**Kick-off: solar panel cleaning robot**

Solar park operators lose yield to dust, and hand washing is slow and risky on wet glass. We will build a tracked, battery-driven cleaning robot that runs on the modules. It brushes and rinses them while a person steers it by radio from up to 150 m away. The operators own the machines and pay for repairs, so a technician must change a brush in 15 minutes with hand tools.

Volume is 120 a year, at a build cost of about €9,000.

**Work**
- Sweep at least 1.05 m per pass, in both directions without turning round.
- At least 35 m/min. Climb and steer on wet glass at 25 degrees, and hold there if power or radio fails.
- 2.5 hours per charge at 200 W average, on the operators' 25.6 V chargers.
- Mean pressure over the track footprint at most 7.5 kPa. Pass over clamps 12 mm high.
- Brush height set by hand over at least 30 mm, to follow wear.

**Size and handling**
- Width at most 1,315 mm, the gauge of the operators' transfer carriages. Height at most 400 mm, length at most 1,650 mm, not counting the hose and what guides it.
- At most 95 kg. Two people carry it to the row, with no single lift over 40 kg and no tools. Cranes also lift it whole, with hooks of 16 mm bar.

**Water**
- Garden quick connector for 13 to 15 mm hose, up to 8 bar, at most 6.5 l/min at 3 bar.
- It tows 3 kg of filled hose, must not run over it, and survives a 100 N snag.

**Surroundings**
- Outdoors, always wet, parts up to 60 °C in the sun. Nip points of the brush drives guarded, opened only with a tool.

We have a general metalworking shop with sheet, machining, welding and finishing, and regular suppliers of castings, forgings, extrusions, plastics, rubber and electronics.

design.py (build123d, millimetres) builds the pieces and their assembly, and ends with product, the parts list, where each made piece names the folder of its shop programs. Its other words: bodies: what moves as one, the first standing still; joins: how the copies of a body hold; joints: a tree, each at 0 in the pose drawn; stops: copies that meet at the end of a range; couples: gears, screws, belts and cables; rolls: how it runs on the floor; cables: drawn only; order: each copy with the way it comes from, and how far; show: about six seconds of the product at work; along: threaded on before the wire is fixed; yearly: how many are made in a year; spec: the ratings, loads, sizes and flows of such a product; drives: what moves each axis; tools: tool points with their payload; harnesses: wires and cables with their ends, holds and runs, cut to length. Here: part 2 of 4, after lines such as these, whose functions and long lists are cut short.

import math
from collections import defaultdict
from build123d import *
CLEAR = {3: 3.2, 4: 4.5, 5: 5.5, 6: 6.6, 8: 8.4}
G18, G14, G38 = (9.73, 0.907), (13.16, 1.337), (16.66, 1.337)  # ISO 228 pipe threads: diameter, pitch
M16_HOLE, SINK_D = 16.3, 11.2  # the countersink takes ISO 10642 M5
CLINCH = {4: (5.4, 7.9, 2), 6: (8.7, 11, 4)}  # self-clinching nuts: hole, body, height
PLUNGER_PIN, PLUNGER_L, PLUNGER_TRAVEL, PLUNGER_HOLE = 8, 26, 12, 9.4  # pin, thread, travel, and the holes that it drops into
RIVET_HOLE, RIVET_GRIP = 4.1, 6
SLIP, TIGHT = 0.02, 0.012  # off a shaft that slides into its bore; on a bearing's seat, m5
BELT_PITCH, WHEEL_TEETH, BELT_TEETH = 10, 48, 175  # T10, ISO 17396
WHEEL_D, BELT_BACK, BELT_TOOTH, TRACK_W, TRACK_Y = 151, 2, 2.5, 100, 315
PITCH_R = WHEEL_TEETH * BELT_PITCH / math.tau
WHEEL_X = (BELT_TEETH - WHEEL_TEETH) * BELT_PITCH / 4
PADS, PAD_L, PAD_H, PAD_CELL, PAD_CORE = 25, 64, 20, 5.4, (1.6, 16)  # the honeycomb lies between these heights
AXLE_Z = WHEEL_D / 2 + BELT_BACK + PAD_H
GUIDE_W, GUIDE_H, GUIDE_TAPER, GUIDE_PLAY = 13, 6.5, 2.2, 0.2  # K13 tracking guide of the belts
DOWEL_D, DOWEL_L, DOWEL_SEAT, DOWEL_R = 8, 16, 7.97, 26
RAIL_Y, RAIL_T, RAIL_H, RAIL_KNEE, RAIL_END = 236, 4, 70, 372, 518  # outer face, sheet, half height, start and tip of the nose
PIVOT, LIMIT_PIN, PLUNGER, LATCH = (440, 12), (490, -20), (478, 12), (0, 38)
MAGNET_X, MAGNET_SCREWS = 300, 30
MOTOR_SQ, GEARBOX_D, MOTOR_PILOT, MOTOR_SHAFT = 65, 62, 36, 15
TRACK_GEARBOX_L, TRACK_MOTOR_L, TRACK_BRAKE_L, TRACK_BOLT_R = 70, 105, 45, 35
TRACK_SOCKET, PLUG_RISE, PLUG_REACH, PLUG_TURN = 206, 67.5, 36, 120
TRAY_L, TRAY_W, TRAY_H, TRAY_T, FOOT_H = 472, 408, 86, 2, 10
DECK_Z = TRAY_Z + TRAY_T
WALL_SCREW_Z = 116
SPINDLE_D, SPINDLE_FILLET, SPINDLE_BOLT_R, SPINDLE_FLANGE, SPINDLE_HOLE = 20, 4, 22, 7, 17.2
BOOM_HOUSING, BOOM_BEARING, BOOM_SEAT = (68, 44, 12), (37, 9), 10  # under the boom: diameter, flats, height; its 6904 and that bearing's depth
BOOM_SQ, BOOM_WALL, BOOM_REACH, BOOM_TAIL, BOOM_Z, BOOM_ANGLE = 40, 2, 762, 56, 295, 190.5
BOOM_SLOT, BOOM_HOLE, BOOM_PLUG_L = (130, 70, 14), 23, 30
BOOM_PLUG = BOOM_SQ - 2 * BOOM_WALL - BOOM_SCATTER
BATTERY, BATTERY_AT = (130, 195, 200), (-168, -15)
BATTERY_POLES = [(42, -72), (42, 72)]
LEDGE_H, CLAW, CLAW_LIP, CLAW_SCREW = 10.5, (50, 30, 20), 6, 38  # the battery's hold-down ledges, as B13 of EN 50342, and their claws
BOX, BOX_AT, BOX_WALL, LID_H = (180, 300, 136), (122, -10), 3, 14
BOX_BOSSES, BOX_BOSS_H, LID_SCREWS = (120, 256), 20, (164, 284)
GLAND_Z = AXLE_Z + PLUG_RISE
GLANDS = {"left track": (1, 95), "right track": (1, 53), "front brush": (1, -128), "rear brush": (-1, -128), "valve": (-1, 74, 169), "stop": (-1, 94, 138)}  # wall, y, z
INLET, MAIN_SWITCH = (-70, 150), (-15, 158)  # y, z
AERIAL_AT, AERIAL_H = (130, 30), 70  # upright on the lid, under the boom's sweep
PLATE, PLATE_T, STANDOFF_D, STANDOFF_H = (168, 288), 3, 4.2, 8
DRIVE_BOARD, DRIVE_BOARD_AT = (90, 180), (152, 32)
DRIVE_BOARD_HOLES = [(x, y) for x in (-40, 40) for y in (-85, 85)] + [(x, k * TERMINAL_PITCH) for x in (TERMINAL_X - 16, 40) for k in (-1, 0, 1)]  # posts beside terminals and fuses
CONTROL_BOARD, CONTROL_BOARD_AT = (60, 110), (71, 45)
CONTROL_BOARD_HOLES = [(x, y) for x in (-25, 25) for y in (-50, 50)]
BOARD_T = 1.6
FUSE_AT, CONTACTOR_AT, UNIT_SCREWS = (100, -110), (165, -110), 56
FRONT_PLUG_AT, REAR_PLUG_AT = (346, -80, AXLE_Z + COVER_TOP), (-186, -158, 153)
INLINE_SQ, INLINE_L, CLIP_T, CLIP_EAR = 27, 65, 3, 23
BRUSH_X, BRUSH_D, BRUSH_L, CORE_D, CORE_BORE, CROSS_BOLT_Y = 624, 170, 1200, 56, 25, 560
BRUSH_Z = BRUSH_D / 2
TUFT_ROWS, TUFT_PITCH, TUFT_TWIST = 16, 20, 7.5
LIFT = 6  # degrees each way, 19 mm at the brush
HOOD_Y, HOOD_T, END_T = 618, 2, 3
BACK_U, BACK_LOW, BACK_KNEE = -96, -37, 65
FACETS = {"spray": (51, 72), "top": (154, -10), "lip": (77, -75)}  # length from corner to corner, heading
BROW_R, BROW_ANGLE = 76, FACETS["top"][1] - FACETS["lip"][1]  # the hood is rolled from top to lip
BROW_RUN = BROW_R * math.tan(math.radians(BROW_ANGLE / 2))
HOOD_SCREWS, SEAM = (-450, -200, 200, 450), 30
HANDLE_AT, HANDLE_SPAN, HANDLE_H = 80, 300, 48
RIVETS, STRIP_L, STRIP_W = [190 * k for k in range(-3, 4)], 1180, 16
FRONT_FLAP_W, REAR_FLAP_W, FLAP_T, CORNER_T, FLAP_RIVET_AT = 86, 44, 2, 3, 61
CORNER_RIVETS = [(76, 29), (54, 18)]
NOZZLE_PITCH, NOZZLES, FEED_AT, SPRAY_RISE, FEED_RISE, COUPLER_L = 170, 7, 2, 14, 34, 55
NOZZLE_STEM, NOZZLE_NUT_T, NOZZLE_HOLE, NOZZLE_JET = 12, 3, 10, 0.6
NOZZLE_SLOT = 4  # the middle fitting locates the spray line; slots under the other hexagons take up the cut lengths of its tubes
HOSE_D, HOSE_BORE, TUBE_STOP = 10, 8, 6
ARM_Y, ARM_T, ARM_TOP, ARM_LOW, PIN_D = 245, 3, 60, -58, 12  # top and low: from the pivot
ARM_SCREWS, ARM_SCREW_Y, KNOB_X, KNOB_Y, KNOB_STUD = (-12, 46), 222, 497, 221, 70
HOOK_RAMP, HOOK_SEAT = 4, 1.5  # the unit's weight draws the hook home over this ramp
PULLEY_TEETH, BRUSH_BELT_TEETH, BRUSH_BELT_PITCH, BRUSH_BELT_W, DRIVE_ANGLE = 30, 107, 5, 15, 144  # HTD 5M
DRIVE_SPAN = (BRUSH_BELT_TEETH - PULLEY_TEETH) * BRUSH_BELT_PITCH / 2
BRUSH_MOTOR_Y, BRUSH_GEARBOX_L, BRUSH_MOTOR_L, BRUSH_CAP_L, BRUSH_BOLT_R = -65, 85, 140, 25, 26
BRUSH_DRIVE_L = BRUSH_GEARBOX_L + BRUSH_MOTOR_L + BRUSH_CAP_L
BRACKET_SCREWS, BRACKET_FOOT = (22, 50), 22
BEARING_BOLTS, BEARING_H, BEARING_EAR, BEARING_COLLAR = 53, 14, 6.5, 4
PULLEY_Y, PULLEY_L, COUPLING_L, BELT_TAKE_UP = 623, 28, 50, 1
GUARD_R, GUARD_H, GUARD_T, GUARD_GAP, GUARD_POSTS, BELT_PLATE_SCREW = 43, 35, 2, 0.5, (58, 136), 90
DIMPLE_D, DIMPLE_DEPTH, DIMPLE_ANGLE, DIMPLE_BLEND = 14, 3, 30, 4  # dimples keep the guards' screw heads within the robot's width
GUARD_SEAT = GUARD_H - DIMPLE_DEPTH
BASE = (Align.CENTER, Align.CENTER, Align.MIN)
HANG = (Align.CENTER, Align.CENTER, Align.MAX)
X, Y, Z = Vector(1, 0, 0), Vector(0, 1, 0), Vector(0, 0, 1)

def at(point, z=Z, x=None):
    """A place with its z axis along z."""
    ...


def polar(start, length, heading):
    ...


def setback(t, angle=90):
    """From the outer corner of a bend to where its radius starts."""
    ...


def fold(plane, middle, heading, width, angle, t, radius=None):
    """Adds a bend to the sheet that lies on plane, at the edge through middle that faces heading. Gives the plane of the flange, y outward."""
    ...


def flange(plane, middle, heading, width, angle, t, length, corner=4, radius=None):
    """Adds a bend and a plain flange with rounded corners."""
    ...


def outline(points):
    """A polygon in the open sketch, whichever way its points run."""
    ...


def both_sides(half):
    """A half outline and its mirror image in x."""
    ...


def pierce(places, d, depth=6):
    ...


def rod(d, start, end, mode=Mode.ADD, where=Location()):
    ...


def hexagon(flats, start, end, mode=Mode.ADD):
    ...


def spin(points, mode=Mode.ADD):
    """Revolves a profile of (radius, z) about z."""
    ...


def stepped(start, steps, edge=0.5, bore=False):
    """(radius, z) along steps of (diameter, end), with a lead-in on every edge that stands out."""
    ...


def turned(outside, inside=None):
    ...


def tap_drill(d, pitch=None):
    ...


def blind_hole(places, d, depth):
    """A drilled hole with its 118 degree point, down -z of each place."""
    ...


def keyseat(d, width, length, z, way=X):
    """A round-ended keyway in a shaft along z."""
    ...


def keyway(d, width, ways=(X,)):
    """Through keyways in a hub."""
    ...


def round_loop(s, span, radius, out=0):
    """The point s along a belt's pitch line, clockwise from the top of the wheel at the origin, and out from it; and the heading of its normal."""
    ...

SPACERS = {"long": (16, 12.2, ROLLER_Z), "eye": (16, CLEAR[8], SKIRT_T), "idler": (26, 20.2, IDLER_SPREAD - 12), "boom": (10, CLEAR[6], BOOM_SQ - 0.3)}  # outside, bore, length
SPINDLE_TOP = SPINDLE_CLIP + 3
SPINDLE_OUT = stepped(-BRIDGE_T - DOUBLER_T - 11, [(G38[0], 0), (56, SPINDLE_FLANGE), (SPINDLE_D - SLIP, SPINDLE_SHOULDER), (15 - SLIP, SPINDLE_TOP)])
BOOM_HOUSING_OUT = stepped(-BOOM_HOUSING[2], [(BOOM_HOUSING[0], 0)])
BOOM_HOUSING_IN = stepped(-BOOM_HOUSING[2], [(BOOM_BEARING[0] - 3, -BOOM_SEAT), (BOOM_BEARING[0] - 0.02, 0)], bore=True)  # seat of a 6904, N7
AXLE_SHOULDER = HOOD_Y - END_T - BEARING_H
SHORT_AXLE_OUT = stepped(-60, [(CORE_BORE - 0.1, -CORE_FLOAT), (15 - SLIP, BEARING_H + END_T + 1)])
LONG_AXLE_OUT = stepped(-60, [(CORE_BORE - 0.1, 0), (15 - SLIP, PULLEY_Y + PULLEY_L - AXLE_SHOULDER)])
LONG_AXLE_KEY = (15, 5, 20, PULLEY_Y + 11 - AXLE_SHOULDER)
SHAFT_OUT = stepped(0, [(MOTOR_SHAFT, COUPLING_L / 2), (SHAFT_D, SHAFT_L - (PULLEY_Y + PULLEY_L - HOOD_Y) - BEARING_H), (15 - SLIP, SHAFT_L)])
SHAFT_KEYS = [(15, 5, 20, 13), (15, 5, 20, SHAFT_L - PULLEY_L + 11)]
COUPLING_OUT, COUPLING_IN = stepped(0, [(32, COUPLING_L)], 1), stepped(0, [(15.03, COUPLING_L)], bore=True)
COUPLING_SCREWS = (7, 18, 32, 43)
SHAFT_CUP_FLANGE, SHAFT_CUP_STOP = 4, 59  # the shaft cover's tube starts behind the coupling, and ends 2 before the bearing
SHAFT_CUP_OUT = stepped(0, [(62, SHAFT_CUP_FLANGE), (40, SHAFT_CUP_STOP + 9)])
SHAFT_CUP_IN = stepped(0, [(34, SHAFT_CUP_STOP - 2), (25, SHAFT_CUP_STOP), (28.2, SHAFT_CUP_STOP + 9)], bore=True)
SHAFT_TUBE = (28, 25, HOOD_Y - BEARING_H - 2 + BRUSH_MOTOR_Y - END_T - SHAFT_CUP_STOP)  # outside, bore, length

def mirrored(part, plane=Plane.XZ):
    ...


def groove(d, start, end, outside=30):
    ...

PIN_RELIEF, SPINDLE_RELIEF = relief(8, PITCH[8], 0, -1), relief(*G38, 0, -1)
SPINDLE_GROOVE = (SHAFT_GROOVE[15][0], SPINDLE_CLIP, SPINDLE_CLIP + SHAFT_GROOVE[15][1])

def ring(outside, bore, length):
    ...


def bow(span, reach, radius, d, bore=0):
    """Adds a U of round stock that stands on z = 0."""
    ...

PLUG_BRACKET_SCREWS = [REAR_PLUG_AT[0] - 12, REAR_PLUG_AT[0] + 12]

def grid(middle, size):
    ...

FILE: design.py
def make_plug_bracket():
    rise = REAR_PLUG_AT[2] - WALL_SCREW_Z
    reach = REAR_PLUG_AT[1] + CLIP_EAR + TRAY_W / 2 - TRAY_T
    wall = Plane.XZ.offset(-TRAY_T)
    with BuildPart() as bracket:  # origin between its screws, on the tray's wall
        with BuildSketch(wall) as face:
            add(outline(both_sides([(22, -10), (22, rise - setback(TRAY_T))])))
            fillet(face.vertices().group_by(Axis.Y)[0], 4)
            with Locations(*[(x - REAR_PLUG_AT[0], 0) for x in PLUG_BRACKET_SCREWS]):
                Circle(CLEAR[5] / 2, mode=Mode.SUBTRACT)
        extrude(amount=TRAY_T)
        flange(wall, (0, rise - setback(TRAY_T)), 90, 44, -90, TRAY_T, reach + 5)
        pierce([(0, reach, rise)], CLEAR[5])
    return bracket.part


def shifted(points, by):
    return [(x + by[0], y + by[1]) for x, y in points]


STANDOFFS = shifted(DRIVE_BOARD_HOLES, DRIVE_BOARD_AT) + shifted(CONTROL_BOARD_HOLES, CONTROL_BOARD_AT)
PLATE_NUTS = [(x, y + s * UNIT_SCREWS / 2) for x, y in (FUSE_AT, CONTACTOR_AT) for s in (-1, 1)]


def make_mounting_plate():
    local = lambda points: shifted(points, (-BOX_AT[0], -BOX_AT[1]))
    with BuildPart() as plate:  # spreads the drivers' heat into the box
        with BuildSketch() as face:
            Rectangle(*PLATE)
            chamfer(face.vertices(), 16)
            for points, d in ((grid(BOX_AT, BOX_BOSSES), CLEAR[4]), (STANDOFFS, STANDOFF_D), (PLATE_NUTS, CLINCH[4][0])):
                with Locations(*local(points)):
                    Circle(d / 2, mode=Mode.SUBTRACT)
        extrude(amount=PLATE_T)
    return plate.part


def board(size, holes):
    with BuildPart() as laminate:
        with BuildSketch():
            Rectangle(*size)
            with Locations(*holes):
                Circle(CLEAR[3] / 2, mode=Mode.SUBTRACT)
        extrude(amount=BOARD_T)
    return laminate.part


def make_drive_board():
    return board(DRIVE_BOARD, DRIVE_BOARD_HOLES)


def make_control_board():
    return board(CONTROL_BOARD, CONTROL_BOARD_HOLES)


SPINDLE_THREAD = 10


def make_boom_spindle():
    with BuildPart() as spindle:
        turned(SPINDLE_OUT)
        fillet(spindle.edges().filter_by(GeomType.CIRCLE).filter_by_position(Axis.Z, SPINDLE_FLANGE - 0.1, SPINDLE_FLANGE + 0.1).sort_by(SortBy.RADIUS)[0], SPINDLE_FILLET)
        groove(*SPINDLE_RELIEF)
        groove(*SPINDLE_GROOVE)
        Hole(tap_drill(*G18) / 2)  # water way
        rod(G18[0], SPINDLE_TOP - SPINDLE_THREAD, SPINDLE_TOP, Mode.SUBTRACT)
        with PolarLocations(SPINDLE_BOLT_R, 4, 45):
            Hole(CLEAR[5] / 2)
    return spindle.part


def make_boom_bearing_housing():
    with BuildPart() as housing:  # origin on the boom's underside; the upper bearing's screws hold it
        turned(BOOM_HOUSING_OUT, BOOM_HOUSING_IN)
        Box(2 * BOOM_HOUSING[0], *BOOM_HOUSING[1:], align=HANG, mode=Mode.INTERSECT)
        with GridLocations(BEARING_BOLTS, 0, 2, 1):
            Hole(3)  # M6
    return housing.part


SLEEVE_HOLE = SPACERS["boom"][0] + 0.2


def make_boom():
    with BuildPart() as boom:
        with BuildSketch(Plane.YZ.offset(-BOOM_TAIL)):
            Rectangle(BOOM_SQ, BOOM_SQ)
            Rectangle(BOOM_SQ - 2 * BOOM_WALL, BOOM_SQ - 2 * BOOM_WALL, mode=Mode.SUBTRACT)
        extrude(amount=BOOM_TAIL + BOOM_REACH)
        Hole(BOOM_HOLE / 2)
        with GridLocations(BEARING_BOLTS, 0, 2, 1):
            Hole(SLEEVE_HOLE / 2)
        with BuildSketch(Plane(origin=(BOOM_SLOT[0], 0, 0))):  # the hose comes out here
            SlotOverall(*BOOM_SLOT[1:])
        extrude(amount=BOOM_SQ, mode=Mode.SUBTRACT)
        pierce([at((BOOM_REACH - BOOM_PLUG_L / 2, 0, 0), Y)], CLEAR[5], BOOM_SQ)
    return boom.part


def make_boom_sleeve():
    return ring(*SPACERS["boom"])  # through both walls: keeps a bearing bolt from crushing the tube


PLUG_THREAD, PLUG_PILOT, PLUG_BEVEL = 7.2, 8.5, 1.5  # the side holes stop short of the water way


def make_boom_plug():
    with BuildPart() as plug:
        Box(BOOM_PLUG, BOOM_PLUG, BOOM_PLUG_L)
        chamfer(plug.edges().filter_by(Axis.Z), PLUG_BEVEL)
        Hole(G14[0] / 2)  # G1/4 from both ends
        for s in (-1, 1):
            rod(5, 0, -PLUG_THREAD, Mode.SUBTRACT, at(Y * s * BOOM_PLUG / 2, Y * s))
        blind_hole([at(Y * s * BOOM_PLUG / 2, Y * s) for s in (-1, 1)], tap_drill(5), PLUG_PILOT)
    return plug.part


# ---------------------------------------------------------------- made pieces: brush unit
CORNERS = {"spray": (BACK_U, BACK_KNEE)}  # where each facet starts: the back panel's outside, the hood's inside
for before, after in zip(FACETS, [*list(FACETS)[1:], "end"]):
    CORNERS[after] = polar(CORNERS[before], *FACETS[before])
MOTOR_AXIS = polar((0, 0), DRIVE_SPAN, DRIVE_ANGLE)


def facet_point(facet, along, out=0):
    return polar(polar(CORNERS[facet], along, FACETS[facet][1]), out, FACETS[facet][1] + 90)


def on_facet(facet, along, y, out=0):
    """A place on the hood, z outward and x along the brush."""
    (u, w), (a, b) = facet_point(facet, along, out), polar((0, 0), 1, FACETS[facet][1] + 90)
    return at((u, y, w), (a, 0, b), Y)


def on_back(y, w, out=0):
    return at((BACK_U - out, y, w), -X, Y)


TAB_Y = HOOD_Y - 16
BRACKET_Y = (BRUSH_MOTOR_Y, BRUSH_MOTOR_Y + BRUSH_DRIVE_L)
NOZZLE_PLACES = [on_facet("spray", 26, NOZZLE_PITCH * (k - NOZZLES // 2)) for k in range(NOZZLES)]
SEAM_PLACES = [on_facet("top", 19, y, HOOD_T) for y in HOOD_SCREWS]
ARM_PLACES = [on_back(s * ARM_SCREW_Y, w, ARM_T) for s in (1, -1) for w in ARM_SCREWS]
BRACKET_PLACES = [on_back(y, w, END_T) for y in (BRACKET_Y[0] + BRACKET_FOOT, BRACKET_Y[1] - BRACKET_FOOT) for w in BRACKET_SCREWS]
REAR_RIVET_W = BACK_LOW + STRIP_W / 2


SPRAY_TAB = 24


def back_tab_places(y):
    return [*[on_back(y, w) for w in (-12, 42)], on_facet("spray", SPRAY_TAB, y)]


def hood_tab_places(y):
    return [on_facet("top", along, y, HOOD_T) for along in (53, 87)]


def tab_places(y):
    return back_tab_places(y) + hood_tab_places(y)


def make_back_panel():
    t, length = HOOD_T, 2 * HOOD_Y
    knee, apex = 90 - FACETS["spray"][1], FACETS["spray"][1] - FACETS["top"][1]
    wall = Plane((BACK_U, 0, BACK_LOW), Y, X)
    with BuildPart() as panel:
        high = BACK_KNEE - BACK_LOW - setback(t, knee)
        with BuildSketch(wall):
            Rectangle(length, high, align=(Align.CENTER, Align.MIN))
        extrude(amount=t)
        wide = FACETS["spray"][0] - setback(t, knee) - setback(t, apex)
        facet = flange(wall, (0, high), 90, length, knee, t, wide, 0)
        flange(facet, (0, wide), 90, length, apex, t, SEAM - setback(t, apex))
        with BuildSketch(Plane(NOZZLE_PLACES[NOZZLES // 2])):
            with GridLocations(NOZZLE_PITCH * (NOZZLES // 2 + 1), 0, 2, 1), GridLocations(NOZZLE_PITCH, 0, NOZZLES // 2, 1):
                SlotCenterToCenter(NOZZLE_SLOT, NOZZLE_HOLE)
            Circle(NOZZLE_HOLE / 2)
        extrude(amount=2 * t, both=True, mode=Mode.SUBTRACT)
        pierce(SEAM_PLACES + back_tab_places(TAB_Y) + back_tab_places(-TAB_Y), CLEAR[5])
        pierce(ARM_PLACES + BRACKET_PLACES, CLEAR[6])
        pierce([on_back(y, REAR_RIVET_W) for y in RIVETS], RIVET_HOLE)
    return panel.part


def make_hood():
    t, length, start = HOOD_T, 2 * HOOD_Y, 3
    top = Plane(on_facet("top", start, 0) * Rot(0, 0, 180))
    with BuildPart() as hood:
        wide = FACETS["top"][0] - start - BROW_RUN
        with BuildSketch(top):
            Rectangle(length, wide, align=(Align.CENTER, Align.MIN))
            with Locations((0, HANDLE_AT - start)):
                with GridLocations(HANDLE_SPAN, 0, 2, 1):
                    Circle(CLEAR[8] / 2, mode=Mode.SUBTRACT)
        extrude(amount=t)
        flange(top, (0, wide), 90, length, -BROW_ANGLE, t, FACETS["lip"][0] - BROW_RUN, radius=BROW_R)
        pierce(SEAM_PLACES + hood_tab_places(TAB_Y) + hood_tab_places(-TAB_Y), CLEAR[5])
        pierce([on_facet("lip", FLAP_RIVET_AT, y) for y in RIVETS], RIVET_HOLE)
    return hood.part


BEARING_HOLES = [(0, s * BEARING_BOLTS / 2) for s in (-1, 1)]
SPARE_HOLES = [(-71, 78), (-76, 27), (-63, 13), (-32, -16), (0, 44)]  # in the end plates, for accessories


def make_idle_end_plate():
    t, back = END_T, setback(END_T)
    wall = BACK_U + HOOD_T
    tabs = [((wall + back, 15), 180, 78)]
    tabs += [(facet_point(f, along, -back - under), FACETS[f][1] + 90, width) for f, along, under, width in (("spray", SPRAY_TAB, HOOD_T, 22), ("top", 70, 0, 56))]
    nose, heel = facet_point("lip", FACETS["lip"][0] - 2, -0.5), (22, BACK_LOW)
    brow = facet_point("top", FACETS["top"][0] - BROW_RUN, -0.5), facet_point("lip", BROW_RUN, -0.5)
    with BuildPart() as plate:
        with BuildSketch(Plane.XZ):
            with BuildLine():
                Polyline(heel, (wall + 0.5, BACK_LOW), (wall + 0.5, BACK_KNEE - 0.5), facet_point("spray", 46, -2.5), facet_point("top", 5, -2.5), facet_point("top", SEAM + 1, -2.5),
                         facet_point("top", SEAM + 4, -0.5), brow[0])
                RadiusArc(*brow, BROW_R - 0.5)
                Line(brow[1], nose)
                ThreePointArc(nose, (48, -3), heel)
            make_face()
            for middle, heading, width in tabs:  # reliefs
                with Locations(Location((*middle, 0), (0, 0, heading - 90))):
                    Rectangle(width + 2 * t, 2 * back, align=(Align.CENTER, Align.MIN), mode=Mode.SUBTRACT)
                    with GridLocations(width + t, 0, 2, 1):
                        Circle(t / 2, mode=Mode.SUBTRACT)
            Circle(8.5, mode=Mode.SUBTRACT)
            with Locations(*BEARING_HOLES):
                Circle(CLEAR[6] / 2, mode=Mode.SUBTRACT)
            with Locations(*[polar((0, 0), r, DRIVE_ANGLE) for r in (GUARD_POSTS[0], BELT_PLATE_SCREW)]):  # the drive fits either end
                Circle(CLEAR[5] / 2, mode=Mode.SUBTRACT)
            with Locations(*CORNER_RIVETS, *SPARE_HOLES):
                Circle(RIVET_HOLE / 2, mode=Mode.SUBTRACT)
        extrude(amount=t, dir=-Y)
        for middle, heading, width in tabs:
            flange(Plane.XZ, middle, heading, width, 90, t, 17)
        pierce(tab_places(TAB_Y - HOOD_Y), CLEAR[5])
    return plate.part


def make_drive_end_plate():
    return mirrored(make_idle_end_plate())


def make_belt_plate():
    with BuildPart() as plate:  # x runs from the brush to the motor shaft
        with BuildSketch():
            with Locations((DRIVE_SPAN / 2, 0)):
                SlotCenterToCenter(DRIVE_SPAN, 2 * GUARD_R)
            Circle(8.5, mode=Mode.SUBTRACT)
            with PolarLocations(BEARING_BOLTS / 2, 2, 90 - DRIVE_ANGLE):
                Circle(CLEAR[6] / 2, mode=Mode.SUBTRACT)
            with Locations((DRIVE_SPAN, 0)):  # the upper bearing slides to tension the belt
                Circle(8.5 + BELT_TAKE_UP, mode=Mode.SUBTRACT)
                with Locations(*BEARING_HOLES):
                    SlotCenterToCenter(2 * BELT_TAKE_UP, CLEAR[6], mode=Mode.SUBTRACT)
            with Locations(*[(x, 0) for x in (*GUARD_POSTS, BELT_PLATE_SCREW)]):
                Circle(CLEAR[5] / 2, mode=Mode.SUBTRACT)
        extrude(amount=END_T)
    return plate.part


def guard_form(inset, below=0):
    """The guard's drafted body, inset from its outside."""
    draft = math.tan(math.radians(4))
    r, high = GUARD_R - inset, GUARD_H - inset
    seat = DIMPLE_D / 2 + inset * math.tan(math.radians(DIMPLE_ANGLE / 2))
    with BuildPart() as form:
        with BuildSketch(Plane.YZ) as half:
            add(outline([(0, -below), (r + below * draft, -below), (r - high * draft, high), (0, high)]))
            fillet(half.vertices().group_by(Axis.Y)[-1].sort_by(Axis.X)[-1], 8 - inset)
        revolve(half.sketch, Axis.Z, 90)
        extrude(half.sketch, DRIVE_SPAN / 2, dir=X)
        mirror(about=Plane.XZ)
        mirror(about=Plane.YZ.offset(DRIVE_SPAN / 2))
        with Locations(*[(x, 0, high) for x in GUARD_POSTS]):
            Cone(seat, seat + DIMPLE_DEPTH / math.tan(math.radians(DIMPLE_ANGLE)), DIMPLE_DEPTH, align=HANG, mode=Mode.SUBTRACT)
        fillet(form.edges(Select.LAST).filter_by(GeomType.CIRCLE), DIMPLE_BLEND)
    return form.part


def make_belt_guard():
    outside, room = guard_form(0, -GUARD_GAP), guard_form(GUARD_T, 1)
    with BuildPart() as guard:
        add(outside)
        add(room, mode=Mode.SUBTRACT)
        pierce([(x, 0, GUARD_SEAT) for x in GUARD_POSTS], CLEAR[5])
    return guard.part


def from_pivot(point, turn=0):
    """Where a point of the rail lies on the arm when that is turned."""
    x, h = point[0] - PIVOT[0], point[1] - PIVOT[1]
    return polar((0, 0), math.hypot(x, h), math.degrees(math.atan2(h, x)) + turn)


def make_left_arm():
    t, back = ARM_T, setback(ARM_T)
    front, top, rear = BRUSH_X + BACK_U - PIVOT[0] - back, ARM_TOP - back, -16
    high, low = from_pivot(LIMIT_PIN, LIFT), from_pivot(LIMIT_PIN, -LIFT)
    roof, sill, throat = high[1] + PIN_D / 2, low[1] - PIN_D / 2, high[0] + PIN_D / 2 + 0.5
    side = Plane.XZ.offset(-t)
    with BuildPart() as arm:  # origin on the pivot, in the inner face
        with BuildSketch(side) as face:
            add(outline([(rear, top), (rear, roof), (throat, roof), (throat, sill), (30, sill), (30, ARM_LOW), (front, ARM_LOW), (front, top)]))  # the jaw takes the limit pin
            fillet(face.vertices().filter_by(lambda v: v.X < front - 1 and v.Y < top - 1), 4)
            SlotCenterPoint((-HOOK_RAMP / 2, HOOK_SEAT / 2), (0, 0), PIN_D + 0.5, mode=Mode.SUBTRACT)  # seat of the pivot pin
            with Locations((rear, HOOK_SEAT)):  # the hook's way in, with a flared mouth
                SlotCenterToCenter(-2 * (rear + HOOK_RAMP), PIN_D + 0.5, mode=Mode.SUBTRACT)
                add(outline(both_sides([(0.1, -PIN_D / 2 - 3), (7, -PIN_D / 2), (7, PIN_D / 2), (0.1, PIN_D / 2 + 3)])), mode=Mode.SUBTRACT)
            SlotArc(Edge.make_three_point_arc(*[from_pivot(PLUNGER, a) for a in (-LIFT - 2, 0, LIFT + 2)]), PLUNGER_HOLE, mode=Mode.SUBTRACT)
        extrude(amount=t)
        flange(side, (front, -10), 0, 92, 90, t, 31)
        width = front - rear - 4
        with BuildSketch(fold(side, (rear + width / 2, top), 90, width, 90, t)) as shelf:
            add(outline([(-width / 2, 0), (width / 2, 0), (width / 2, 40), (width / 2 - 22, 36), (-width / 2, 11)]))
            fillet(shelf.vertices().filter_by(lambda v: v.Y > 1), 4)
        extrude(amount=t)
        pierce([at((front + back, ARM_SCREW_Y - ARM_Y, BRUSH_Z + w - AXLE_Z - PIVOT[1]), X) for w in ARM_SCREWS], CLEAR[6])
        pierce([(KNOB_X - PIVOT[0], KNOB_Y - ARM_Y, ARM_TOP)], CLINCH[6][0])
    return arm.part


def make_right_arm():
    return mirrored(make_left_arm())


FINGER_ROOM = 38  # radius that is kept free round the plunger


def motor_bracket(bore, by_plunger=False):
    """A cheek about the motor's axis, with its foot toward -y."""
    foot, radius = BACK_U - setback(END_T) - MOTOR_AXIS[0], 34
    low, high = BRACKET_SCREWS[0] - 12 - MOTOR_AXIS[1], BRACKET_SCREWS[1] + 12 - MOTOR_AXIS[1]
    side = Plane.XZ.offset(-END_T)
    with BuildPart() as bracket:
        with BuildSketch(side) as cheek:
            Circle(radius)
            add(outline([polar((0, 0), radius, 212), (foot - 6, low), (foot, low), (foot, high + 4), polar((0, 0), radius, 18)]))
            if by_plunger:
                plunger = Vector(PLUNGER[0] - BRUSH_X - MOTOR_AXIS[0], AXLE_Z + PLUNGER[1] - BRUSH_Z - MOTOR_AXIS[1])
                with Locations(plunger):
                    Circle(FINGER_ROOM, mode=Mode.SUBTRACT)
                    Rectangle(2 * FINGER_ROOM, FINGER_ROOM, align=(Align.CENTER, Align.MAX), mode=Mode.SUBTRACT)
                fillet(cheek.vertices().filter_by(lambda v: v.X < plunger.X and (Vector(v) - plunger).length < FINGER_ROOM + 1), 10)
            Circle(bore / 2, mode=Mode.SUBTRACT)
            with PolarLocations(BRUSH_BOLT_R, 4, 45):
                Circle(CLEAR[5] / 2, mode=Mode.SUBTRACT)
        extrude(amount=END_T)
        flange(side, (foot, (low + high) / 2), 0, high - low, 90, END_T, 30)
        pierce([at((BACK_U - MOTOR_AXIS[0], -BRACKET_FOOT, w - MOTOR_AXIS[1]), X) for w in BRACKET_SCREWS], CLEAR[6])
    return bracket.part


def make_gearbox_bracket():
    return mirrored(motor_bracket(MOTOR_PILOT + 0.3))


def make_motor_bracket():
    return motor_bracket(20, by_plunger=True)


def riveted_strip(length, width, t):
    """A strip along x whose rivets lie on y = 0, near its upper edge."""
    with BuildPart() as strip:
        with BuildSketch():
            with Locations((0, (STRIP_W - width) / 2)):
                RectangleRounded(length, width, 2)
            with Locations(*[(x, 0) for x in RIVETS]):
                Circle(RIVET_HOLE / 2, mode=Mode.SUBTRACT)
        extrude(amount=t)
    return strip.part


def make_front_flap():
    return riveted_strip(2 * HOOD_Y, FRONT_FLAP_W, FLAP_T)


def make_rear_flap():
    return riveted_strip(STRIP_L, REAR_FLAP_W, FLAP_T)


def make_clamp_strip():
    return riveted_strip(STRIP_L, STRIP_W, HOOD_T)


def make_corner_flap():
    with BuildPart() as flap:
        with BuildSketch() as face:
            add(outline([facet_point("lip", BROW_RUN, -1), (44, 28), (48, -44), facet_point("lip", 139, -1)]))
            fillet(face.vertices(), 2)
            with Locations(*CORNER_RIVETS):
                Circle(RIVET_HOLE / 2, mode=Mode.SUBTRACT)
        extrude(amount=CORNER_T / 2, both=True)
    return flap.part


def brush_axle(profile, key=None):
    with BuildPart() as axle:
        turned(profile)
        pierce([at((0, 0, CROSS_BOLT_Y - AXLE_SHOULDER), X)], CLEAR[8], CORE_BORE)
        if key:
            keyseat(*key)
    return axle.part


def make_short_brush_axle():
    return brush_axle(SHORT_AXLE_OUT)


def make_long_brush_axle():
    return brush_axle(LONG_AXLE_OUT, LONG_AXLE_KEY)


def make_extension_shaft():
    with BuildPart() as shaft:
        turned(SHAFT_OUT)
        for key in SHAFT_KEYS:
            keyseat(*key)
    return shaft.part


def make_shaft_coupling():
    with BuildPart() as sleeve:
        turned(COUPLING_OUT, COUPLING_IN)
        keyway(MOTOR_SHAFT, 5)
        for z in COUPLING_SCREWS:
            rod(5, 0, 20, Mode.SUBTRACT, at((0, 0, z), Y))
    return sleeve.part


def make_shaft_cover_cup():
    with BuildPart() as cup:  # covers the coupling; the hole at its bottom drains it
        turned(SHAFT_CUP_OUT, SHAFT_CUP_IN)
        with PolarLocations(BRUSH_BOLT_R, 4, 45):
            Hole(CLEAR[5] / 2)
        rod(5, 0, 25, Mode.SUBTRACT, at((0, 0, SHAFT_CUP_STOP - 9), Y))
    return cup.part


def make_shaft_cover_tube():
    return ring(*SHAFT_TUBE)


SPRAY_TUBE_L = NOZZLE_PITCH - 2 * TUBE_STOP


def make_spray_tube():
    return ring(HOSE_D, HOSE_BORE, SPRAY_TUBE_L)


# ---------------------------------------------------------------- bought pieces: fasteners and bearings
BUTTON = {3: (5.7, 1.65, 2), 4: (7.6, 2.2, 2.5), 5: (9.5, 2.75, 3), 6: (10.5, 3.3, 4), 8: (14, 4.4, 5)}  # ISO 7380: head, height, key
CAP = {4: (7, 3), 5: (8.5, 4), 6: (10, 5), 8: (13, 6)}  # ISO 4762: head, key
LOCK_NUT = {5: (8, 4.7, 6.2), 6: (10, 5.2, 7), 8: (13, 6.8, 9.2)}  # ISO 7040: flats, hexagon, height


def shank(d, length):
    spin([(0, 0), (d / 2, 0), (d / 2, 0.5 - length), (d / 2 - 0.5, -length), (0, -length)])


def make_button_screw(d, length):
    head, high, key = BUTTON[d]
    with BuildPart() as screw:
        with BuildSketch(Plane.XZ):
            with BuildLine():
                Polyline((0.2 * head, high), (0, high), (0, 0), (head / 2, 0), (head / 2, 0.15 * high))
                ThreePointArc((head / 2, 0.15 * high), (0.38 * head, 0.66 * high), (0.2 * head, high))
            make_face()
        revolve(axis=Axis.Z)
        shank(d, length)
        hexagon(key, 0.4 * high, high, Mode.SUBTRACT)
    return screw.part


def make_cap_screw(d, length):
    with BuildPart() as screw:
        rod(CAP[d][0], 0, d)
        chamfer(screw.edges().sort_by(Axis.Z)[-1], 0.08 * d)
        shank(d, length)
        hexagon(CAP[d][1], 0.45 * d, d, Mode.SUBTRACT)
    return screw.part


def make_countersunk_screw(length):
    with BuildPart() as screw:
        spin([(0, 0), (SINK_D / 2, 0), (2.5, -3.1), (0, -3.1)])
        shank(5, length)
        hexagon(3, -2.2, 0, Mode.SUBTRACT)
    return screw.part


def make_hexagon_screw(d, length):
    flats, height = {6: (10, 4), 8: (13, 5.3)}[d]  # ISO 4017, threaded up to the head
    with BuildPart() as bolt:
        hexagon(flats, 0, height)
        shank(d, length)
    return bolt.part


def make_stud(length):
    with BuildPart() as bar:
        turned(stepped(-length, [(8, 0)], 0.6))
    return bar.part


def make_set_screw(d, length):
    with BuildPart() as screw:
        shank(d, length)
        hexagon(d / 2, -0.46 * d, 0, Mode.SUBTRACT)
    return screw.part


def make_nut(d, flats, high, collar=0):
    with BuildPart() as nut:
        hexagon(flats, 0, high)
        spin([(0, 0), (flats / 2, 0), (0.6 * flats, 0.08 * flats), (0.6 * flats, high - 0.08 * flats), (flats / 2, high), (0, high)], Mode.INTERSECT)
        if collar:
            spin([(0, high), (0.47 * flats, high), (0.4 * flats, collar), (0, collar)])
        Hole(d / 2)
    return nut.part


def make_knurled_nut():
    with BuildPart() as nut:
        turned(stepped(0, [(12, 7.8), (24, 13.8)], 0.4))
        Hole(3)
    return nut.part


def make_clinch_nut(d):
    hole, body, high = CLINCH[d]
    with BuildPart() as nut:  # held by sheet that flows into its undercut, not by interference
        rod(hole, -0.9, 0)
        rod(body, 0, high)
        Hole(d / 2)
    return nut.part

def make_blind_rivet(head):
    with BuildPart() as rivet:
        spin([(0, 0.5), (1.2, 0.5), (1.2, 1.7), (0.32 * head, 1.4), (head / 2, 0.6), (head / 2, 0), (2, 0), (2, -RIVET_GRIP), (2.9, -RIVET_GRIP), (2.9, -RIVET_GRIP - 1.6), (2, -RIVET_GRIP - 4), (0, -RIVET_GRIP - 4)])
    return rivet.part


def make_dowel():
    with BuildPart() as pin:
        turned(stepped(0, [(DOWEL_D, DOWEL_L)], 0.8))
    return pin.part


def make_key(width, length):
    with BuildPart() as key:
        with BuildSketch():
            SlotOverall(length, width)
        extrude(amount=width)
    return key.part


def make_square_key(width, length):
    with BuildPart() as key:
        Box(length, width, width, align=BASE)
    return key.part


def make_circlip(outside, bore, t):
    with BuildPart() as clip:
        with BuildSketch():
            Circle(outside / 2)
            Circle(bore / 2, mode=Mode.SUBTRACT)
            Rectangle(outside, 0.12 * outside, align=(Align.MIN, Align.CENTER), mode=Mode.SUBTRACT)
        extrude(amount=t)
    return clip.part


def make_lip_seal():
    with BuildPart() as seal:  # as squeezed in its bore and on the shaft
        spin([(21, 0), (21, 7), (13.5, 7), (12.5, 2.5), (13.5, 1), (15, 1), (15, 5.5), (19.5, 5.5), (19.5, 0)])
    return seal.part


def make_slim_bearing(inner):
    (outside, width), ball, land = BOOM_BEARING, 4.8, 25.2
    pitch = (outside + SPINDLE_D) / 4
    with BuildPart() as bearing:  # 6904, ISO 15; its balls are one ring that goes with the outer race
        Cylinder((land if inner else outside) / 2, width, align=BASE)
        Hole((SPINDLE_D if inner else land + 0.6) / 2)
        with Locations((0, 0, width / 2)):
            Torus(pitch, ball / 2 + 0.15 * inner, mode=Mode.SUBTRACT if inner else Mode.ADD)
    return bearing.part


def make_flange_bearing():
    with BuildPart() as housing:
        with BuildSketch():
            Circle(19.5)
            with GridLocations(BEARING_BOLTS, 0, 2, 1):
                Circle(7)
            flank = [polar((0, 0), 19.5, 62), polar((BEARING_BOLTS / 2, 0), 7, 62)]
            add(outline(both_sides([*[(x, -y) for x, y in flank], *flank[::-1]])))
        extrude(amount=BEARING_EAR)
        rod(38, BEARING_EAR, BEARING_H - BEARING_COLLAR)
        Hole(11.05)
        with GridLocations(BEARING_BOLTS, 0, 2, 1):
            Hole(CLEAR[6] / 2)
    return housing.part


RING_SCREW = at((0, 0, BEARING_H - BEARING_COLLAR / 2), X)


def make_flange_bearing_ring():
    with BuildPart() as inner:
        rod(22, 0, BEARING_H)
        Hole(7.5)
        rod(3, 0, 12, Mode.SUBTRACT, RING_SCREW)
    return inner.part


def make_plunger_body():
    with BuildPart() as body:
        shank(16, PLUNGER_L)
        hexagon(19, 0, 8)
        Hole(PLUNGER_PIN / 2 + 0.03)
    return body.part


def make_plunger_knob():
    r, tip = PLUNGER_PIN / 2, -PLUNGER_L - PLUNGER_TRAVEL
    with BuildPart() as plunger:
        with BuildSketch(Plane.XZ):
            with BuildLine():
                Polyline((0, 37.3), (0, tip), (r - 0.6, tip), (r, tip + 0.6), (r, 8.3), (9.6, 8.3), (9.6, 18))
                ThreePointArc((9.6, 18), (11, 22), (14.6, 24.3))
                ThreePointArc((14.6, 24.3), (15.5, 27.2), (14.4, 30.3))
                ThreePointArc((14.4, 30.3), (8, 35.4), (0, 37.3))
            make_face()
        revolve(axis=Axis.Z)
    return plunger.part


def star_grip(z):
    """Adds a star of 25 on a hub that starts at z."""
    with BuildSketch(Plane.XY.offset(z + 8)) as star:
        Circle(12.5)
        with PolarLocations(14, 7):
            Circle(3.75, mode=Mode.SUBTRACT)
        fillet(star.vertices(), 1.5)
    extrude(star.sketch, 8)
    rod(12, z, z + 8)


def make_claw_knob():
    with BuildPart() as knob:
        star_grip(0)
        shank(6, 30)
    return knob.part


def make_height_knob():
    with BuildPart() as knob:  # origin in the middle of its ball end; the star stands 19 clear of the cover over the brush motor's shaft
        star_grip(KNOB_STUD - 3)
        with BuildSketch(Plane.XZ) as stud:
            add(outline([(0, -3), (3, -3), (3, KNOB_STUD), (0, KNOB_STUD)]))
            fillet(stud.vertices().group_by(Axis.Y)[0].sort_by(Axis.X)[-1], 2.95)
        revolve(stud.sketch, Axis.Z)
    return knob.part


def make_tray_foot():
    with BuildPart() as foot:
        spin([(0, 0), (10, 0), (8.5, -FOOT_H), (0, -FOOT_H)])
        rod(6, 0, 15)
    return foot.part


def make_cover_magnet():
    with BuildPart() as magnet:
        Box(MAGNET_SCREWS + 12, 13, 8, align=HANG)
        rod(8.6, 0, RAIL_T)
        with GridLocations(MAGNET_SCREWS, 0, 2, 1):
            Hole(2)
    return magnet.part


def make_hood_handle():
    with BuildPart() as handle:
        bow(HANDLE_SPAN, HANDLE_H, 24, 22)
        for s in (-1, 1):
            rod(8, 0, 14, Mode.SUBTRACT, Pos(s * HANDLE_SPAN / 2, 0, 0))
    return handle.part


# ---------------------------------------------------------------- bought pieces: drives
def motor_case(start, end):
    """The motors' square extrusion with bevelled corners."""
    with BuildSketch(Plane.XY.offset(start)) as section:
        Rectangle(MOTOR_SQ, MOTOR_SQ)
        chamfer(section.vertices(), 10)
    extrude(section.sketch, end - start)


def bolt_circle(radius):
    return [polar((0, 0), radius, 45 + 90 * k) for k in range(4)]


def gearbox(length, bolt_r, square):
    with BuildPart() as box:
        turned(stepped(-length, [(GEARBOX_D + 2, 8 - length), (GEARBOX_D, -16), (GEARBOX_D + 2, 0), (MOTOR_PILOT - 0.05, 3)]))
        if square:
            with BuildSketch():
                RectangleRounded(MOTOR_SQ, MOTOR_SQ, 6)
            extrude(amount=-12)
        else:
            groove(GEARBOX_D + 1, -6.5, -5.5, GEARBOX_D)  # seam of the output flange
            for z in (-24, 17 - length):  # screws of the ring gear
                for heading in (-60, 60, 180):
                    radial = Rot(0, 0, heading) * at((GEARBOX_D / 2, 0, z), X)
                    rod(7, -1, 1.5, where=radial)
                    rod(2.5, 0.2, 1.5, Mode.SUBTRACT, radial)
        rod(MOTOR_SHAFT + 0.1, -20, 3, Mode.SUBTRACT)
        pierce([(*p, 0) for p in bolt_circle(bolt_r)], 5, 10)
    return box.part


def make_track_gearbox():
    return gearbox(TRACK_GEARBOX_L, TRACK_BOLT_R, True)


def make_brush_gearbox():
    return gearbox(BRUSH_GEARBOX_L, BRUSH_BOLT_R, False)


def make_motor(length):
    with BuildPart() as motor:
        motor_case(-length, 0)
    return motor.part


def make_track_brake():
    front = -TRACK_GEARBOX_L - TRACK_MOTOR_L
    with BuildPart() as brake:  # spring brake and Hall sensor under a gasketed cap, with the M23 socket
        motor_case(front - TRACK_BRAKE_L, front)
        chamfer(brake.faces().sort_by(Axis.Z)[0].edges(), 2)
        rod(23, 30, 52, where=at((0, 0, -TRACK_SOCKET), X))
    return brake.part


def make_output_shaft(length, key):
    with BuildPart() as shaft:  # with its key
        turned(stepped(-20, [(MOTOR_SHAFT - SLIP, length)]))
        with BuildSketch(Plane((0, 0, length - key / 2 - 0.5), Z, X)):
            SlotOverall(key, 4.98)
        extrude(amount=MOTOR_SHAFT / 2 + 2)
    return shaft.part


LEAD_AT = (54, 0, BRUSH_CAP_L / 2 - BRUSH_DRIVE_L)


def make_brush_motor_cap():
    gland = at((0, 0, LEAD_AT[2]), X)
    with BuildPart() as cap:  # covers the Hall sensor
        motor_case(-BRUSH_DRIVE_L, BRUSH_CAP_L - BRUSH_DRIVE_L)
        rod(19, 30, 38, where=gland)
        rod(16, 38, LEAD_AT[0], where=gland)
        pierce([(*p, -BRUSH_DRIVE_L) for p in bolt_circle(BRUSH_BOLT_R)], 5, 10)
    return cap.part


TRACK_LOOP = (2 * WHEEL_X, PITCH_R)
PAD_SEATS = [round_loop(WHEEL_X + k * BELT_TEETH * BELT_PITCH / PADS, *TRACK_LOOP, WHEEL_D / 2 + BELT_BACK - PITCH_R) for k in range(PADS)]


def toothed_belt(loop, teeth, pitch, land, back, tooth, width):
    """An endless belt round two like wheels, the first at the origin. land, back: radii; tooth: half its outline."""
    flank = [(-s, depth) for s, depth in tooth[::-1]] + tooth
    with BuildPart() as belt:
        with BuildSketch():
            with Locations((loop[0] / 2, 0)):
                SlotCenterToCenter(loop[0], 2 * back)
            add(outline([round_loop(k * pitch + s, *loop, land - depth - loop[1])[0] for k in range(teeth) for s, depth in flank]), mode=Mode.SUBTRACT)
        extrude(amount=width)
    return belt.part


def make_track_belt():
    toothed = toothed_belt(TRACK_LOOP, BELT_TEETH, BELT_PITCH, WHEEL_D / 2 + 0.04, WHEEL_D / 2 + BELT_BACK, [(1.75, BELT_TOOTH + 0.04), (2.65, 0)], TRACK_W)
    with BuildPart() as belt:
        with BuildSketch(Plane(origin=(WHEEL_X, 0, TRACK_W / 2))):
            SlotCenterToCenter(2 * WHEEL_X, WHEEL_D + 1)
        extrude(amount=GUIDE_W / 2, both=True)
        with BuildSketch(Plane(origin=(WHEEL_X, 0, TRACK_W / 2))):
            SlotCenterToCenter(2 * WHEEL_X, WHEEL_D - 2 * GUIDE_H)
        extrude(amount=GUIDE_W / 2, both=True, mode=Mode.SUBTRACT)
        chamfer([e for face in belt.faces().filter_by(Axis.Z) for e in face.inner_wires()[0].edges()], GUIDE_H, GUIDE_TAPER)
        add(toothed)
    return belt.part


PULLEY_R = PULLEY_TEETH * BRUSH_BELT_PITCH / math.tau


def make_brush_belt():
    return toothed_belt((DRIVE_SPAN, PULLEY_R), BRUSH_BELT_TEETH, BRUSH_BELT_PITCH, 23.33, 25, [(0.7, 1.9), (1.5, 0)], BRUSH_BELT_W)


def make_pulley():
    with BuildPart() as pulley:
        spin([(7.5, 0), (16.5, 0), (16.5, 8), (25.5, 8), (25.5, 9.5), (23.3, 9.5), (23.3, 26.5), (25.5, 26.5), (25.5, PULLEY_L), (7.5, PULLEY_L)])
        with BuildSketch(Plane.XY.offset(9.5)):
            with PolarLocations(23.3, PULLEY_TEETH):
                add(outline([(0.3, 1.75), (-2.16, 1), (-2.16, -1), (0.3, -1.75)]))
        extrude(amount=17, mode=Mode.SUBTRACT)
        keyway(15, 5)
        rod(5, 0, 20, Mode.SUBTRACT, at((0, 0, 4), Y))
    return pulley.part


def make_brush_core():
    with BuildPart() as core:
        turned(stepped(-BRUSH_L / 2, [(42, 5 - BRUSH_L / 2), (CORE_D, BRUSH_L / 2 - 5), (42, BRUSH_L / 2)]), stepped(-BRUSH_L / 2, [(CORE_BORE, BRUSH_L / 2)], bore=True))
        for z in (-CROSS_BOLT_Y, CROSS_BOLT_Y):
            pierce([at((0, 0, z), X)], CLEAR[8], CORE_D)
            pierce([at((s * CORE_D / 2, 0, z), X) for s in (-1, 1)], 16, 1.5)  # spot faces
    return core.part


def make_bristles():
    with BuildPart() as tuft:
        with BuildSketch(Plane.YZ.offset(CORE_D / 2)):
            RegularPolygon(3, 4)
        with BuildSketch(Plane.YZ.offset(BRUSH_D / 2 - 0.3)):
            RegularPolygon(6.5, 4)
        loft(ruled=True)
    count = (BRUSH_L // TUFT_PITCH - 1) * TUFT_ROWS + 1  # on one helix, each 1.25 further along than the last, so that no lane is left unswept
    seats = [((k - (count - 1) / 2) * TUFT_PITCH / TUFT_ROWS, k * (360 + TUFT_TWIST) / TUFT_ROWS) for k in range(count)]
    by_bolt = lambda z, turn: abs(abs(z) - CROSS_BOLT_Y) < TUFT_PITCH and abs(math.sin(math.radians(turn))) < 0.45
    solid = tuft.part.solid()
    return Compound([solid.moved(Location((0, 0, z), (0, 0, turn))) for z, turn in seats if not by_bolt(z, turn)])


# ---------------------------------------------------------------- bought pieces: electrics
BOX_PLACE = Pos(*BOX_AT, DECK_Z)


def on_box(wall, y, z=GLAND_Z):
    """A place on the front (1) or rear (-1) wall of the switching box."""
    return at((BOX_AT[0] + wall * BOX[0] / 2, y, z), X * wall, Y)


GLAND_PLACES = {name: on_box(*seat) for name, seat in GLANDS.items()}
INLET_PLACE, SWITCH_PLACE = on_box(-1, *INLET), on_box(1, *MAIN_SWITCH)
LID_PLACE = BOX_PLACE * Pos(0, 0, BOX[2] + 1)
AERIAL_PLACE = at((*AERIAL_AT, LID_PLACE.position.Z + LID_H), Z, Y)


def box_section(rim):
    """The box in plan: whole, or the room inside the wall and the corner columns."""
    with BuildSketch() as section:
        RectangleRounded(BOX[0] - 2 * rim, BOX[1] - 2 * rim, 8 - rim)
        if rim:
            with GridLocations(BOX[0] - 6, BOX[1] - 6, 2, 2):
                RectangleRounded(20, 20, 6, mode=Mode.SUBTRACT)
    return section.sketch


def make_switching_box():
    local = lambda places: [BOX_PLACE.inverse() * p for p in places]
    with BuildPart() as box:
        extrude(box_section(0), BOX[2])
        extrude(box_section(BOX_WALL).moved(Pos(0, 0, BOX_WALL)), BOX[2], mode=Mode.SUBTRACT)
        with GridLocations(*BOX_BOSSES, 2, 2):
            Cylinder(7, BOX_BOSS_H, align=BASE)
        pierce([(*p, 0) for p in grid((0, 0), BOX_BOSSES)], 5, 9.5)
        pierce([(*p, BOX_BOSS_H) for p in grid((0, 0), BOX_BOSSES)], 4, 8.5)
        pierce([(*p, BOX[2]) for p in grid((0, 0), LID_SCREWS)], 4, 12)
        pierce(local(GLAND_PLACES.values()), M16_HOLE, 4)
        pierce(local([INLET_PLACE, SWITCH_PLACE]), 22.3, 4)
    return box.part


def make_box_gasket():
    with BuildPart() as gasket:
        extrude(box_section(0), 1)
        extrude(box_section(BOX_WALL), 1, mode=Mode.SUBTRACT)
        with GridLocations(*LID_SCREWS, 2, 2):
            Hole(CLEAR[4] / 2)
    return gasket.part


def make_box_lid():
    with BuildPart() as lid:
        extrude(box_section(0), LID_H)
        fillet(lid.edges().group_by(Axis.Z)[-1], 2.5)
        extrude(box_section(BOX_WALL), LID_H - BOX_WALL, mode=Mode.SUBTRACT)
        with Locations((0, 0, LID_H)), GridLocations(*LID_SCREWS, 2, 2):
            CounterBoreHole(CLEAR[4] / 2, 4, 4)
        pierce([LID_PLACE.inverse() * AERIAL_PLACE], 10.2)
    return lid.part


def make_cable_gland(cable):
    with BuildPart() as gland:
        spin([(0, -8), (8, -8), (8, 7), (9.5, 7), (9.5, 17), (8.5, 20.5), (6, 23), (0, 23)])
        hexagon(19, 0, 5)
        Hole(cable / 2)
    return gland.part


def make_battery():
    wide, long, high = BATTERY
    with BuildPart() as battery:
        Box(*BATTERY, align=BASE)
        fillet(battery.edges().filter_by(Axis.Z), 6)
        chamfer(battery.edges().group_by(Axis.Z)[-1], 1.5)
        with BuildSketch(Plane.XY.offset(high - 22)):  # rim of the lid
            RectangleRounded(wide + 5, long + 5, 8)
        extrude(amount=12)
        with BuildSketch(Plane.XY.offset(high)):  # sunk field
            RectangleRounded(wide - 10, long - 10, 3)
        extrude(amount=-2, mode=Mode.SUBTRACT)
        with BuildSketch(Plane.XY.offset(high - 2)):  # raised panel
            RectangleRounded(wide - 36, long - 16, 3)
            with Locations(*BATTERY_POLES):
                RectangleRounded(44, 48, 5, mode=Mode.SUBTRACT)
        extrude(amount=5)
        with Locations((0, 0, high - 2)), GridLocations(wide - 22, 64, 2, 2):  # lugs for a carrying strap
            Box(6, 14, 7, align=BASE)
        pierce([at((*p, high + 1.5), X) for p in grid((0, 0), (wide - 22, 64))], 3.5, 3.5)
        with Locations((0, 0, LEDGE_H)), GridLocations(0, long, 1, 2):  # pockets over the hold-down ledges
            Box(CLAW[1] + 20, 2 * CLAW_LIP + 1, 20, align=BASE, mode=Mode.SUBTRACT)
        for pole in BATTERY_POLES:
            rod(16, -2, 5, where=Pos(*pole, high))
            rod(6, -8, 5, Mode.SUBTRACT, Pos(*pole, high))
    return battery.part


def make_battery_socket():
    with BuildPart() as socket:
        turned(stepped(-18, [(22, 0), (30, 3), (22, 14)]))
    return socket.part


def make_battery_plug():
    with BuildPart() as plug:
        turned(stepped(4, [(29, 20), (25, 44), (20, 56)], 1))
        rod(22, 4, 14, Mode.SUBTRACT)
    return plug.part


def make_pole_cap():
    with BuildPart() as cap:  # as stretched over the pole, from the pole's top; the lead leaves through its slot, along x
        rod(24, -5, 10)
        rod(16, -5, 0, Mode.SUBTRACT)
        rod(20, 0, 8, Mode.SUBTRACT)
        with Locations((0, 0, -5)):
            Box(15, 14, 13, align=(Align.MIN, Align.CENTER, Align.MIN), mode=Mode.SUBTRACT)
    return cap.part


def make_main_switch():
    with BuildPart() as switch:
        with Locations((0, 0, -BOX_WALL)):
            Box(40, 40, 36, align=HANG)
        fillet(switch.edges().filter_by(Axis.Z), 4)
        rod(22, -BOX_WALL, 6)
        rod(8.1, -8, 6, Mode.SUBTRACT)
    return switch.part


def make_main_switch_knob():
    with BuildPart() as knob:
        rod(8, -8, 7)
        rod(28, 6.3, 10)
        with BuildSketch(Plane.XY.offset(10)):
            SlotOverall(28, 8, rotation=90)
        extrude(amount=10)
    return knob.part


def make_stop_button():
    with BuildPart() as body:  # sealed contact block with an M8 socket
        turned(stepped(-36, [(15.5, -12), (16, 0), (20, 5)], 0.2))
        rod(13.3, -1, 5, Mode.SUBTRACT)
    return body.part


def make_stop_button_head():
    with BuildPart() as head:
        rod(30, 13, 27)
        fillet(head.edges().sort_by(Axis.Z)[-1], 7)
        rod(13.1, 3, 13)
    return head.part


def unit_foot(width):
    with BuildSketch() as foot:
        RectangleRounded(width, UNIT_SCREWS + 12, 5)
        with GridLocations(0, UNIT_SCREWS, 1, 2):
            Circle(CLEAR[4] / 2, mode=Mode.SUBTRACT)
    extrude(foot.sketch, 4)


FUSE_H, CONTACTOR_H, STUD_H, LUG_T = 22, 48, 10, 1
FUSE_STUDS = {"fuse in": (-12, 0), "fuse out": (12, 0), "ground": (0, -14)}
CONTACTOR_STUDS = {"contactor out": (-12, 0), "contactor in": (12, 0)}


def make_fuse_block():
    with BuildPart() as block:
        unit_foot(24)
        Box(42, 40, FUSE_H, align=BASE)
        with Locations((0, 0, FUSE_H)):
            Box(10, 12, 5, align=BASE)  # MIDI fuse between its studs
            with Locations(*FUSE_STUDS.values()):
                Cylinder(2.5, STUD_H, align=BASE)
        with Locations((0, 14, FUSE_H)):
            Box(11, 4, 10, align=BASE)  # blade fuse of the control circuit
    return block.part


def make_contactor():
    with BuildPart() as contactor:
        unit_foot(20)
        rod(42, 0, CONTACTOR_H)
        with Locations((0, 0, CONTACTOR_H)):
            Box(2, 36, 10, align=BASE)
            with Locations(*CONTACTOR_STUDS.values()):
                Cylinder(2.5, STUD_H, align=BASE)
    return contactor.part


def make_receiver():
    with BuildPart() as receiver:
        with Locations((0, 0, -BOX_WALL)):
            Box(64, 44, 20, align=HANG)
        fillet(receiver.edges().filter_by(Axis.Z), 3)
        rod(10, -BOX_WALL, 8)
    return receiver.part


def make_aerial():
    with BuildPart() as aerial:
        spin([(5, 0), (9, 0), (9, 12), (6, 16), (4.5, AERIAL_H - 2), (3, AERIAL_H), (0, AERIAL_H), (0, 10), (5, 10)])
    return aerial.part


def make_thermal_pad():
    with BuildPart() as pad:  # as squeezed under the board
        Box(24, 150, STANDOFF_H - PLATE_T, align=BASE)
    return pad.part


def make_motor_plug():
    with BuildPart() as plug:  # origin on the motor's axis; the cable leaves along x
        turned(stepped(42, [(28, 56), (22, PLUG_RISE + 11)], 1.5))
        rod(18, 0, PLUG_REACH - 12, where=at(Z * PLUG_RISE, X))
        rod(15, 0, PLUG_REACH, where=at(Z * PLUG_RISE, X))
        rod(23, 42, 52, Mode.SUBTRACT)
    return plug.part


def inline_hood(lever):
    with BuildPart() as hood:  # size 3A, from the mating face along z
        Box(INLINE_SQ, INLINE_SQ, 42, align=BASE)
        fillet(hood.edges().filter_by(Axis.Z), 4)
        hexagon(22, 42, 48)
        spin([(0, 48), (10, 48), (10, INLINE_L - 5), (7, INLINE_L), (0, INLINE_L)])
        if lever:
            with Locations((INLINE_SQ / 2, 0, 2)):
                Box(3, 18, 24, align=(Align.MIN, Align.CENTER, Align.CENTER))
    return hood.part


def make_plug_clip():
    with BuildPart() as clip:  # grips the hood along x; its ear points to +y
        Box(16, INLINE_SQ + 2 * CLIP_T, CLIP_T + INLINE_SQ - 2, align=BASE)
        with Locations((0, 0, CLIP_T)):
            Box(16, INLINE_SQ, INLINE_SQ, align=BASE, mode=Mode.SUBTRACT)
        with Locations((0, CLIP_EAR, 0)):
            Box(16, 14, CLIP_T, align=BASE)
            Hole(CLEAR[5] / 2)
    return clip.part


# ---------------------------------------------------------------- bought pieces: water
def make_rotary_stem():
    with BuildPart() as stem:
        rod(G18[0], -7, 0)
        hexagon(14, 0, 3)
        rod(9, 3, 7)
        rod(11, 5.5, 7)  # keeps the elbow on
        Hole(3)
    return stem.part


ELBOW_RISE, ELBOW_REACH = 11, 26


def make_rotary_elbow():
    outlet = at(Z * ELBOW_RISE, X)
    with BuildPart() as elbow:
        turned(stepped(3.2, [(17, 18.5)], 1))
        rod(14, 0, ELBOW_REACH, where=outlet)
        rod(9.05, 3, 15, Mode.SUBTRACT)
        rod(11.1, 5.45, 7.1, Mode.SUBTRACT)
        rod(7, 0, ELBOW_REACH, Mode.SUBTRACT, outlet)
    return elbow.part


def make_push_in_fitting():
    with BuildPart() as fitting:
        turned(stepped(-7, [(G14[0], 0), (16.8, 21), (14, 24)]))
        hexagon(17, 0, 5.5)
        Hole(3.75)
    return fitting.part


def make_inlet_nipple():
    with BuildPart() as nipple:  # garden quick-connect profile, 16 across
        turned(stepped(-9, [(G14[0], 0), (17, 14), (13.5, 18), (15.8, 30)]))
        hexagon(19, 0, 7)
        Hole(4.25)
    return nipple.part


CONNECTOR_MOUTH, CONNECTOR_L = 9, 60


def make_hose_connector():
    with BuildPart() as connector:
        turned(stepped(CONNECTOR_MOUTH, [(32, 34), (26, 42), (30, CONNECTOR_L)], 2))
        rod(17, CONNECTOR_MOUTH, 14, Mode.SUBTRACT)
        rod(15.8, 14, 30, Mode.SUBTRACT)
        Hole(4.5)
        with Locations((0, 0, 51)), PolarLocations(15.5, 10):
            Cylinder(1.6, 18, mode=Mode.SUBTRACT)
    return connector.part


STRAINER_L, VALVE_L, TEE_DROP, TEE_HALF, FLOW_VALVE_L = 48, 54, 18, 18, 48


def make_strainer():
    bowl = at((0, 0, 13 - STRAINER_L), -X)
    with BuildPart() as strainer:  # hangs down from its inlet; the bowl stands out behind the bridge and unscrews by hand
        turned(stepped(-STRAINER_L - 9, [(G38[0], -STRAINER_L), (28, -22), (21, 0)]))
        hexagon(22, -22, 0)
        rod(22, 0, 44, where=bowl)
        rod(25, 44, 62, where=bowl)
        with Locations(bowl * Pos(0, 0, 53)), PolarLocations(13, 10):
            Cylinder(1.6, 18, mode=Mode.SUBTRACT)
        rod(17, 0, 58, Mode.SUBTRACT, bowl)
        rod(G38[0], -12, 0, Mode.SUBTRACT)
        Hole(5)
    return strainer.part


VALVE_LEAD = (-38, 20, -VALVE_L / 2)


def make_water_valve():
    with BuildPart() as valve:
        hexagon(24, -VALVE_L, 0)
        with Locations((-4, 0, -VALVE_L / 2)):
            Box(32, 30, 30)
        with Locations((VALVE_LEAD[0], 0, -VALVE_L / 2)):
            Box(36, 28, 28)  # coil
        rod(10, 0, VALVE_LEAD[1], where=at((VALVE_LEAD[0], 0, VALVE_LEAD[2]), Y))
        pierce([(0, 0, 0), (0, 0, -VALVE_L)], G38[0], 12)
        Hole(4)
    return valve.part


def make_water_tee():
    run = at(-Z * TEE_DROP, Y)
    with BuildPart() as tee:
        rod(G38[0], 0, 9)
        hexagon(19, -12, 0)
        rod(20, -TEE_HALF, TEE_HALF, where=run)
        rod(9, -TEE_DROP, 9, Mode.SUBTRACT)
        rod(G14[0], -TEE_HALF, TEE_HALF, Mode.SUBTRACT, run)
    return tee.part


def make_flow_valve():
    with BuildPart() as valve:
        turned(stepped(-8, [(G14[0], 0), (17, FLOW_VALVE_L)]))
        hexagon(19, 0, 26)
        rod(9, 0, 18, where=at(Z * 13, X))
        rod(16, 18, 26, where=at(Z * 13, X))  # knurled knob
        Hole(3.5)
    return valve.part


def spray_fitting(sides, feed=False):
    """A push-in branch whose G1/8 stem goes through the back panel; the tube runs along x."""
    with BuildPart() as fitting:
        rod(G18[0], -NOZZLE_STEM, 0)
        hexagon(14, 0, 5)
        rod(13, 5, SPRAY_RISE)
        rod(16, -18 if sides == 2 else -8, 18, where=at(Z * SPRAY_RISE, X))
        if feed:
            rod(13, SPRAY_RISE, FEED_RISE)
            hexagon(17, FEED_RISE - 11, FEED_RISE)
            rod(G14[0], FEED_RISE - 10, FEED_RISE, Mode.SUBTRACT)
        for way in (X, -X)[:sides]:
            rod(12.5, 18, 19.5, where=at(Z * SPRAY_RISE, way))
            rod(15, 19.5, 21, where=at(Z * SPRAY_RISE, way))  # release collar
            rod(HOSE_D, TUBE_STOP, 21, Mode.SUBTRACT, at(Z * SPRAY_RISE, way))
        rod(7.5, -TUBE_STOP if sides == 2 else -4, TUBE_STOP, Mode.SUBTRACT, at(Z * SPRAY_RISE, X))
        rod(6, -NOZZLE_STEM, FEED_RISE if feed else SPRAY_RISE, Mode.SUBTRACT)
    return fitting.part


def make_nozzle():
    with BuildPart() as nozzle:  # the tip is aimed, then locked by its cap nut
        hexagon(14, 0, 9)
        spin([(0, 9), (5.5, 9), (4.5, 17), (0, 17)])
        rod(G18[0], 0, 7.5, Mode.SUBTRACT)
        rod(NOZZLE_JET, 0, 11.5, Mode.SUBTRACT)
        with BuildSketch(Plane.YZ):  # turns the jet down behind the brush, where its fan is 210 wide
            add(outline([(0.8, 11), (0.8, 12), (-0.6, 13.2), (-7, 15), (-7, 11)]))
        extrude(amount=7, both=True, mode=Mode.SUBTRACT)
    return nozzle.part


def make_quick_coupling():
    with BuildPart() as coupling:
        turned(stepped(-7, [(G14[0], 0), (14, 14), (22, 30), (17, COUPLER_L)]))
        hexagon(17, 0, 6)
        hexagon(19, 34, 44)
        Hole(3.5)
    return coupling.part
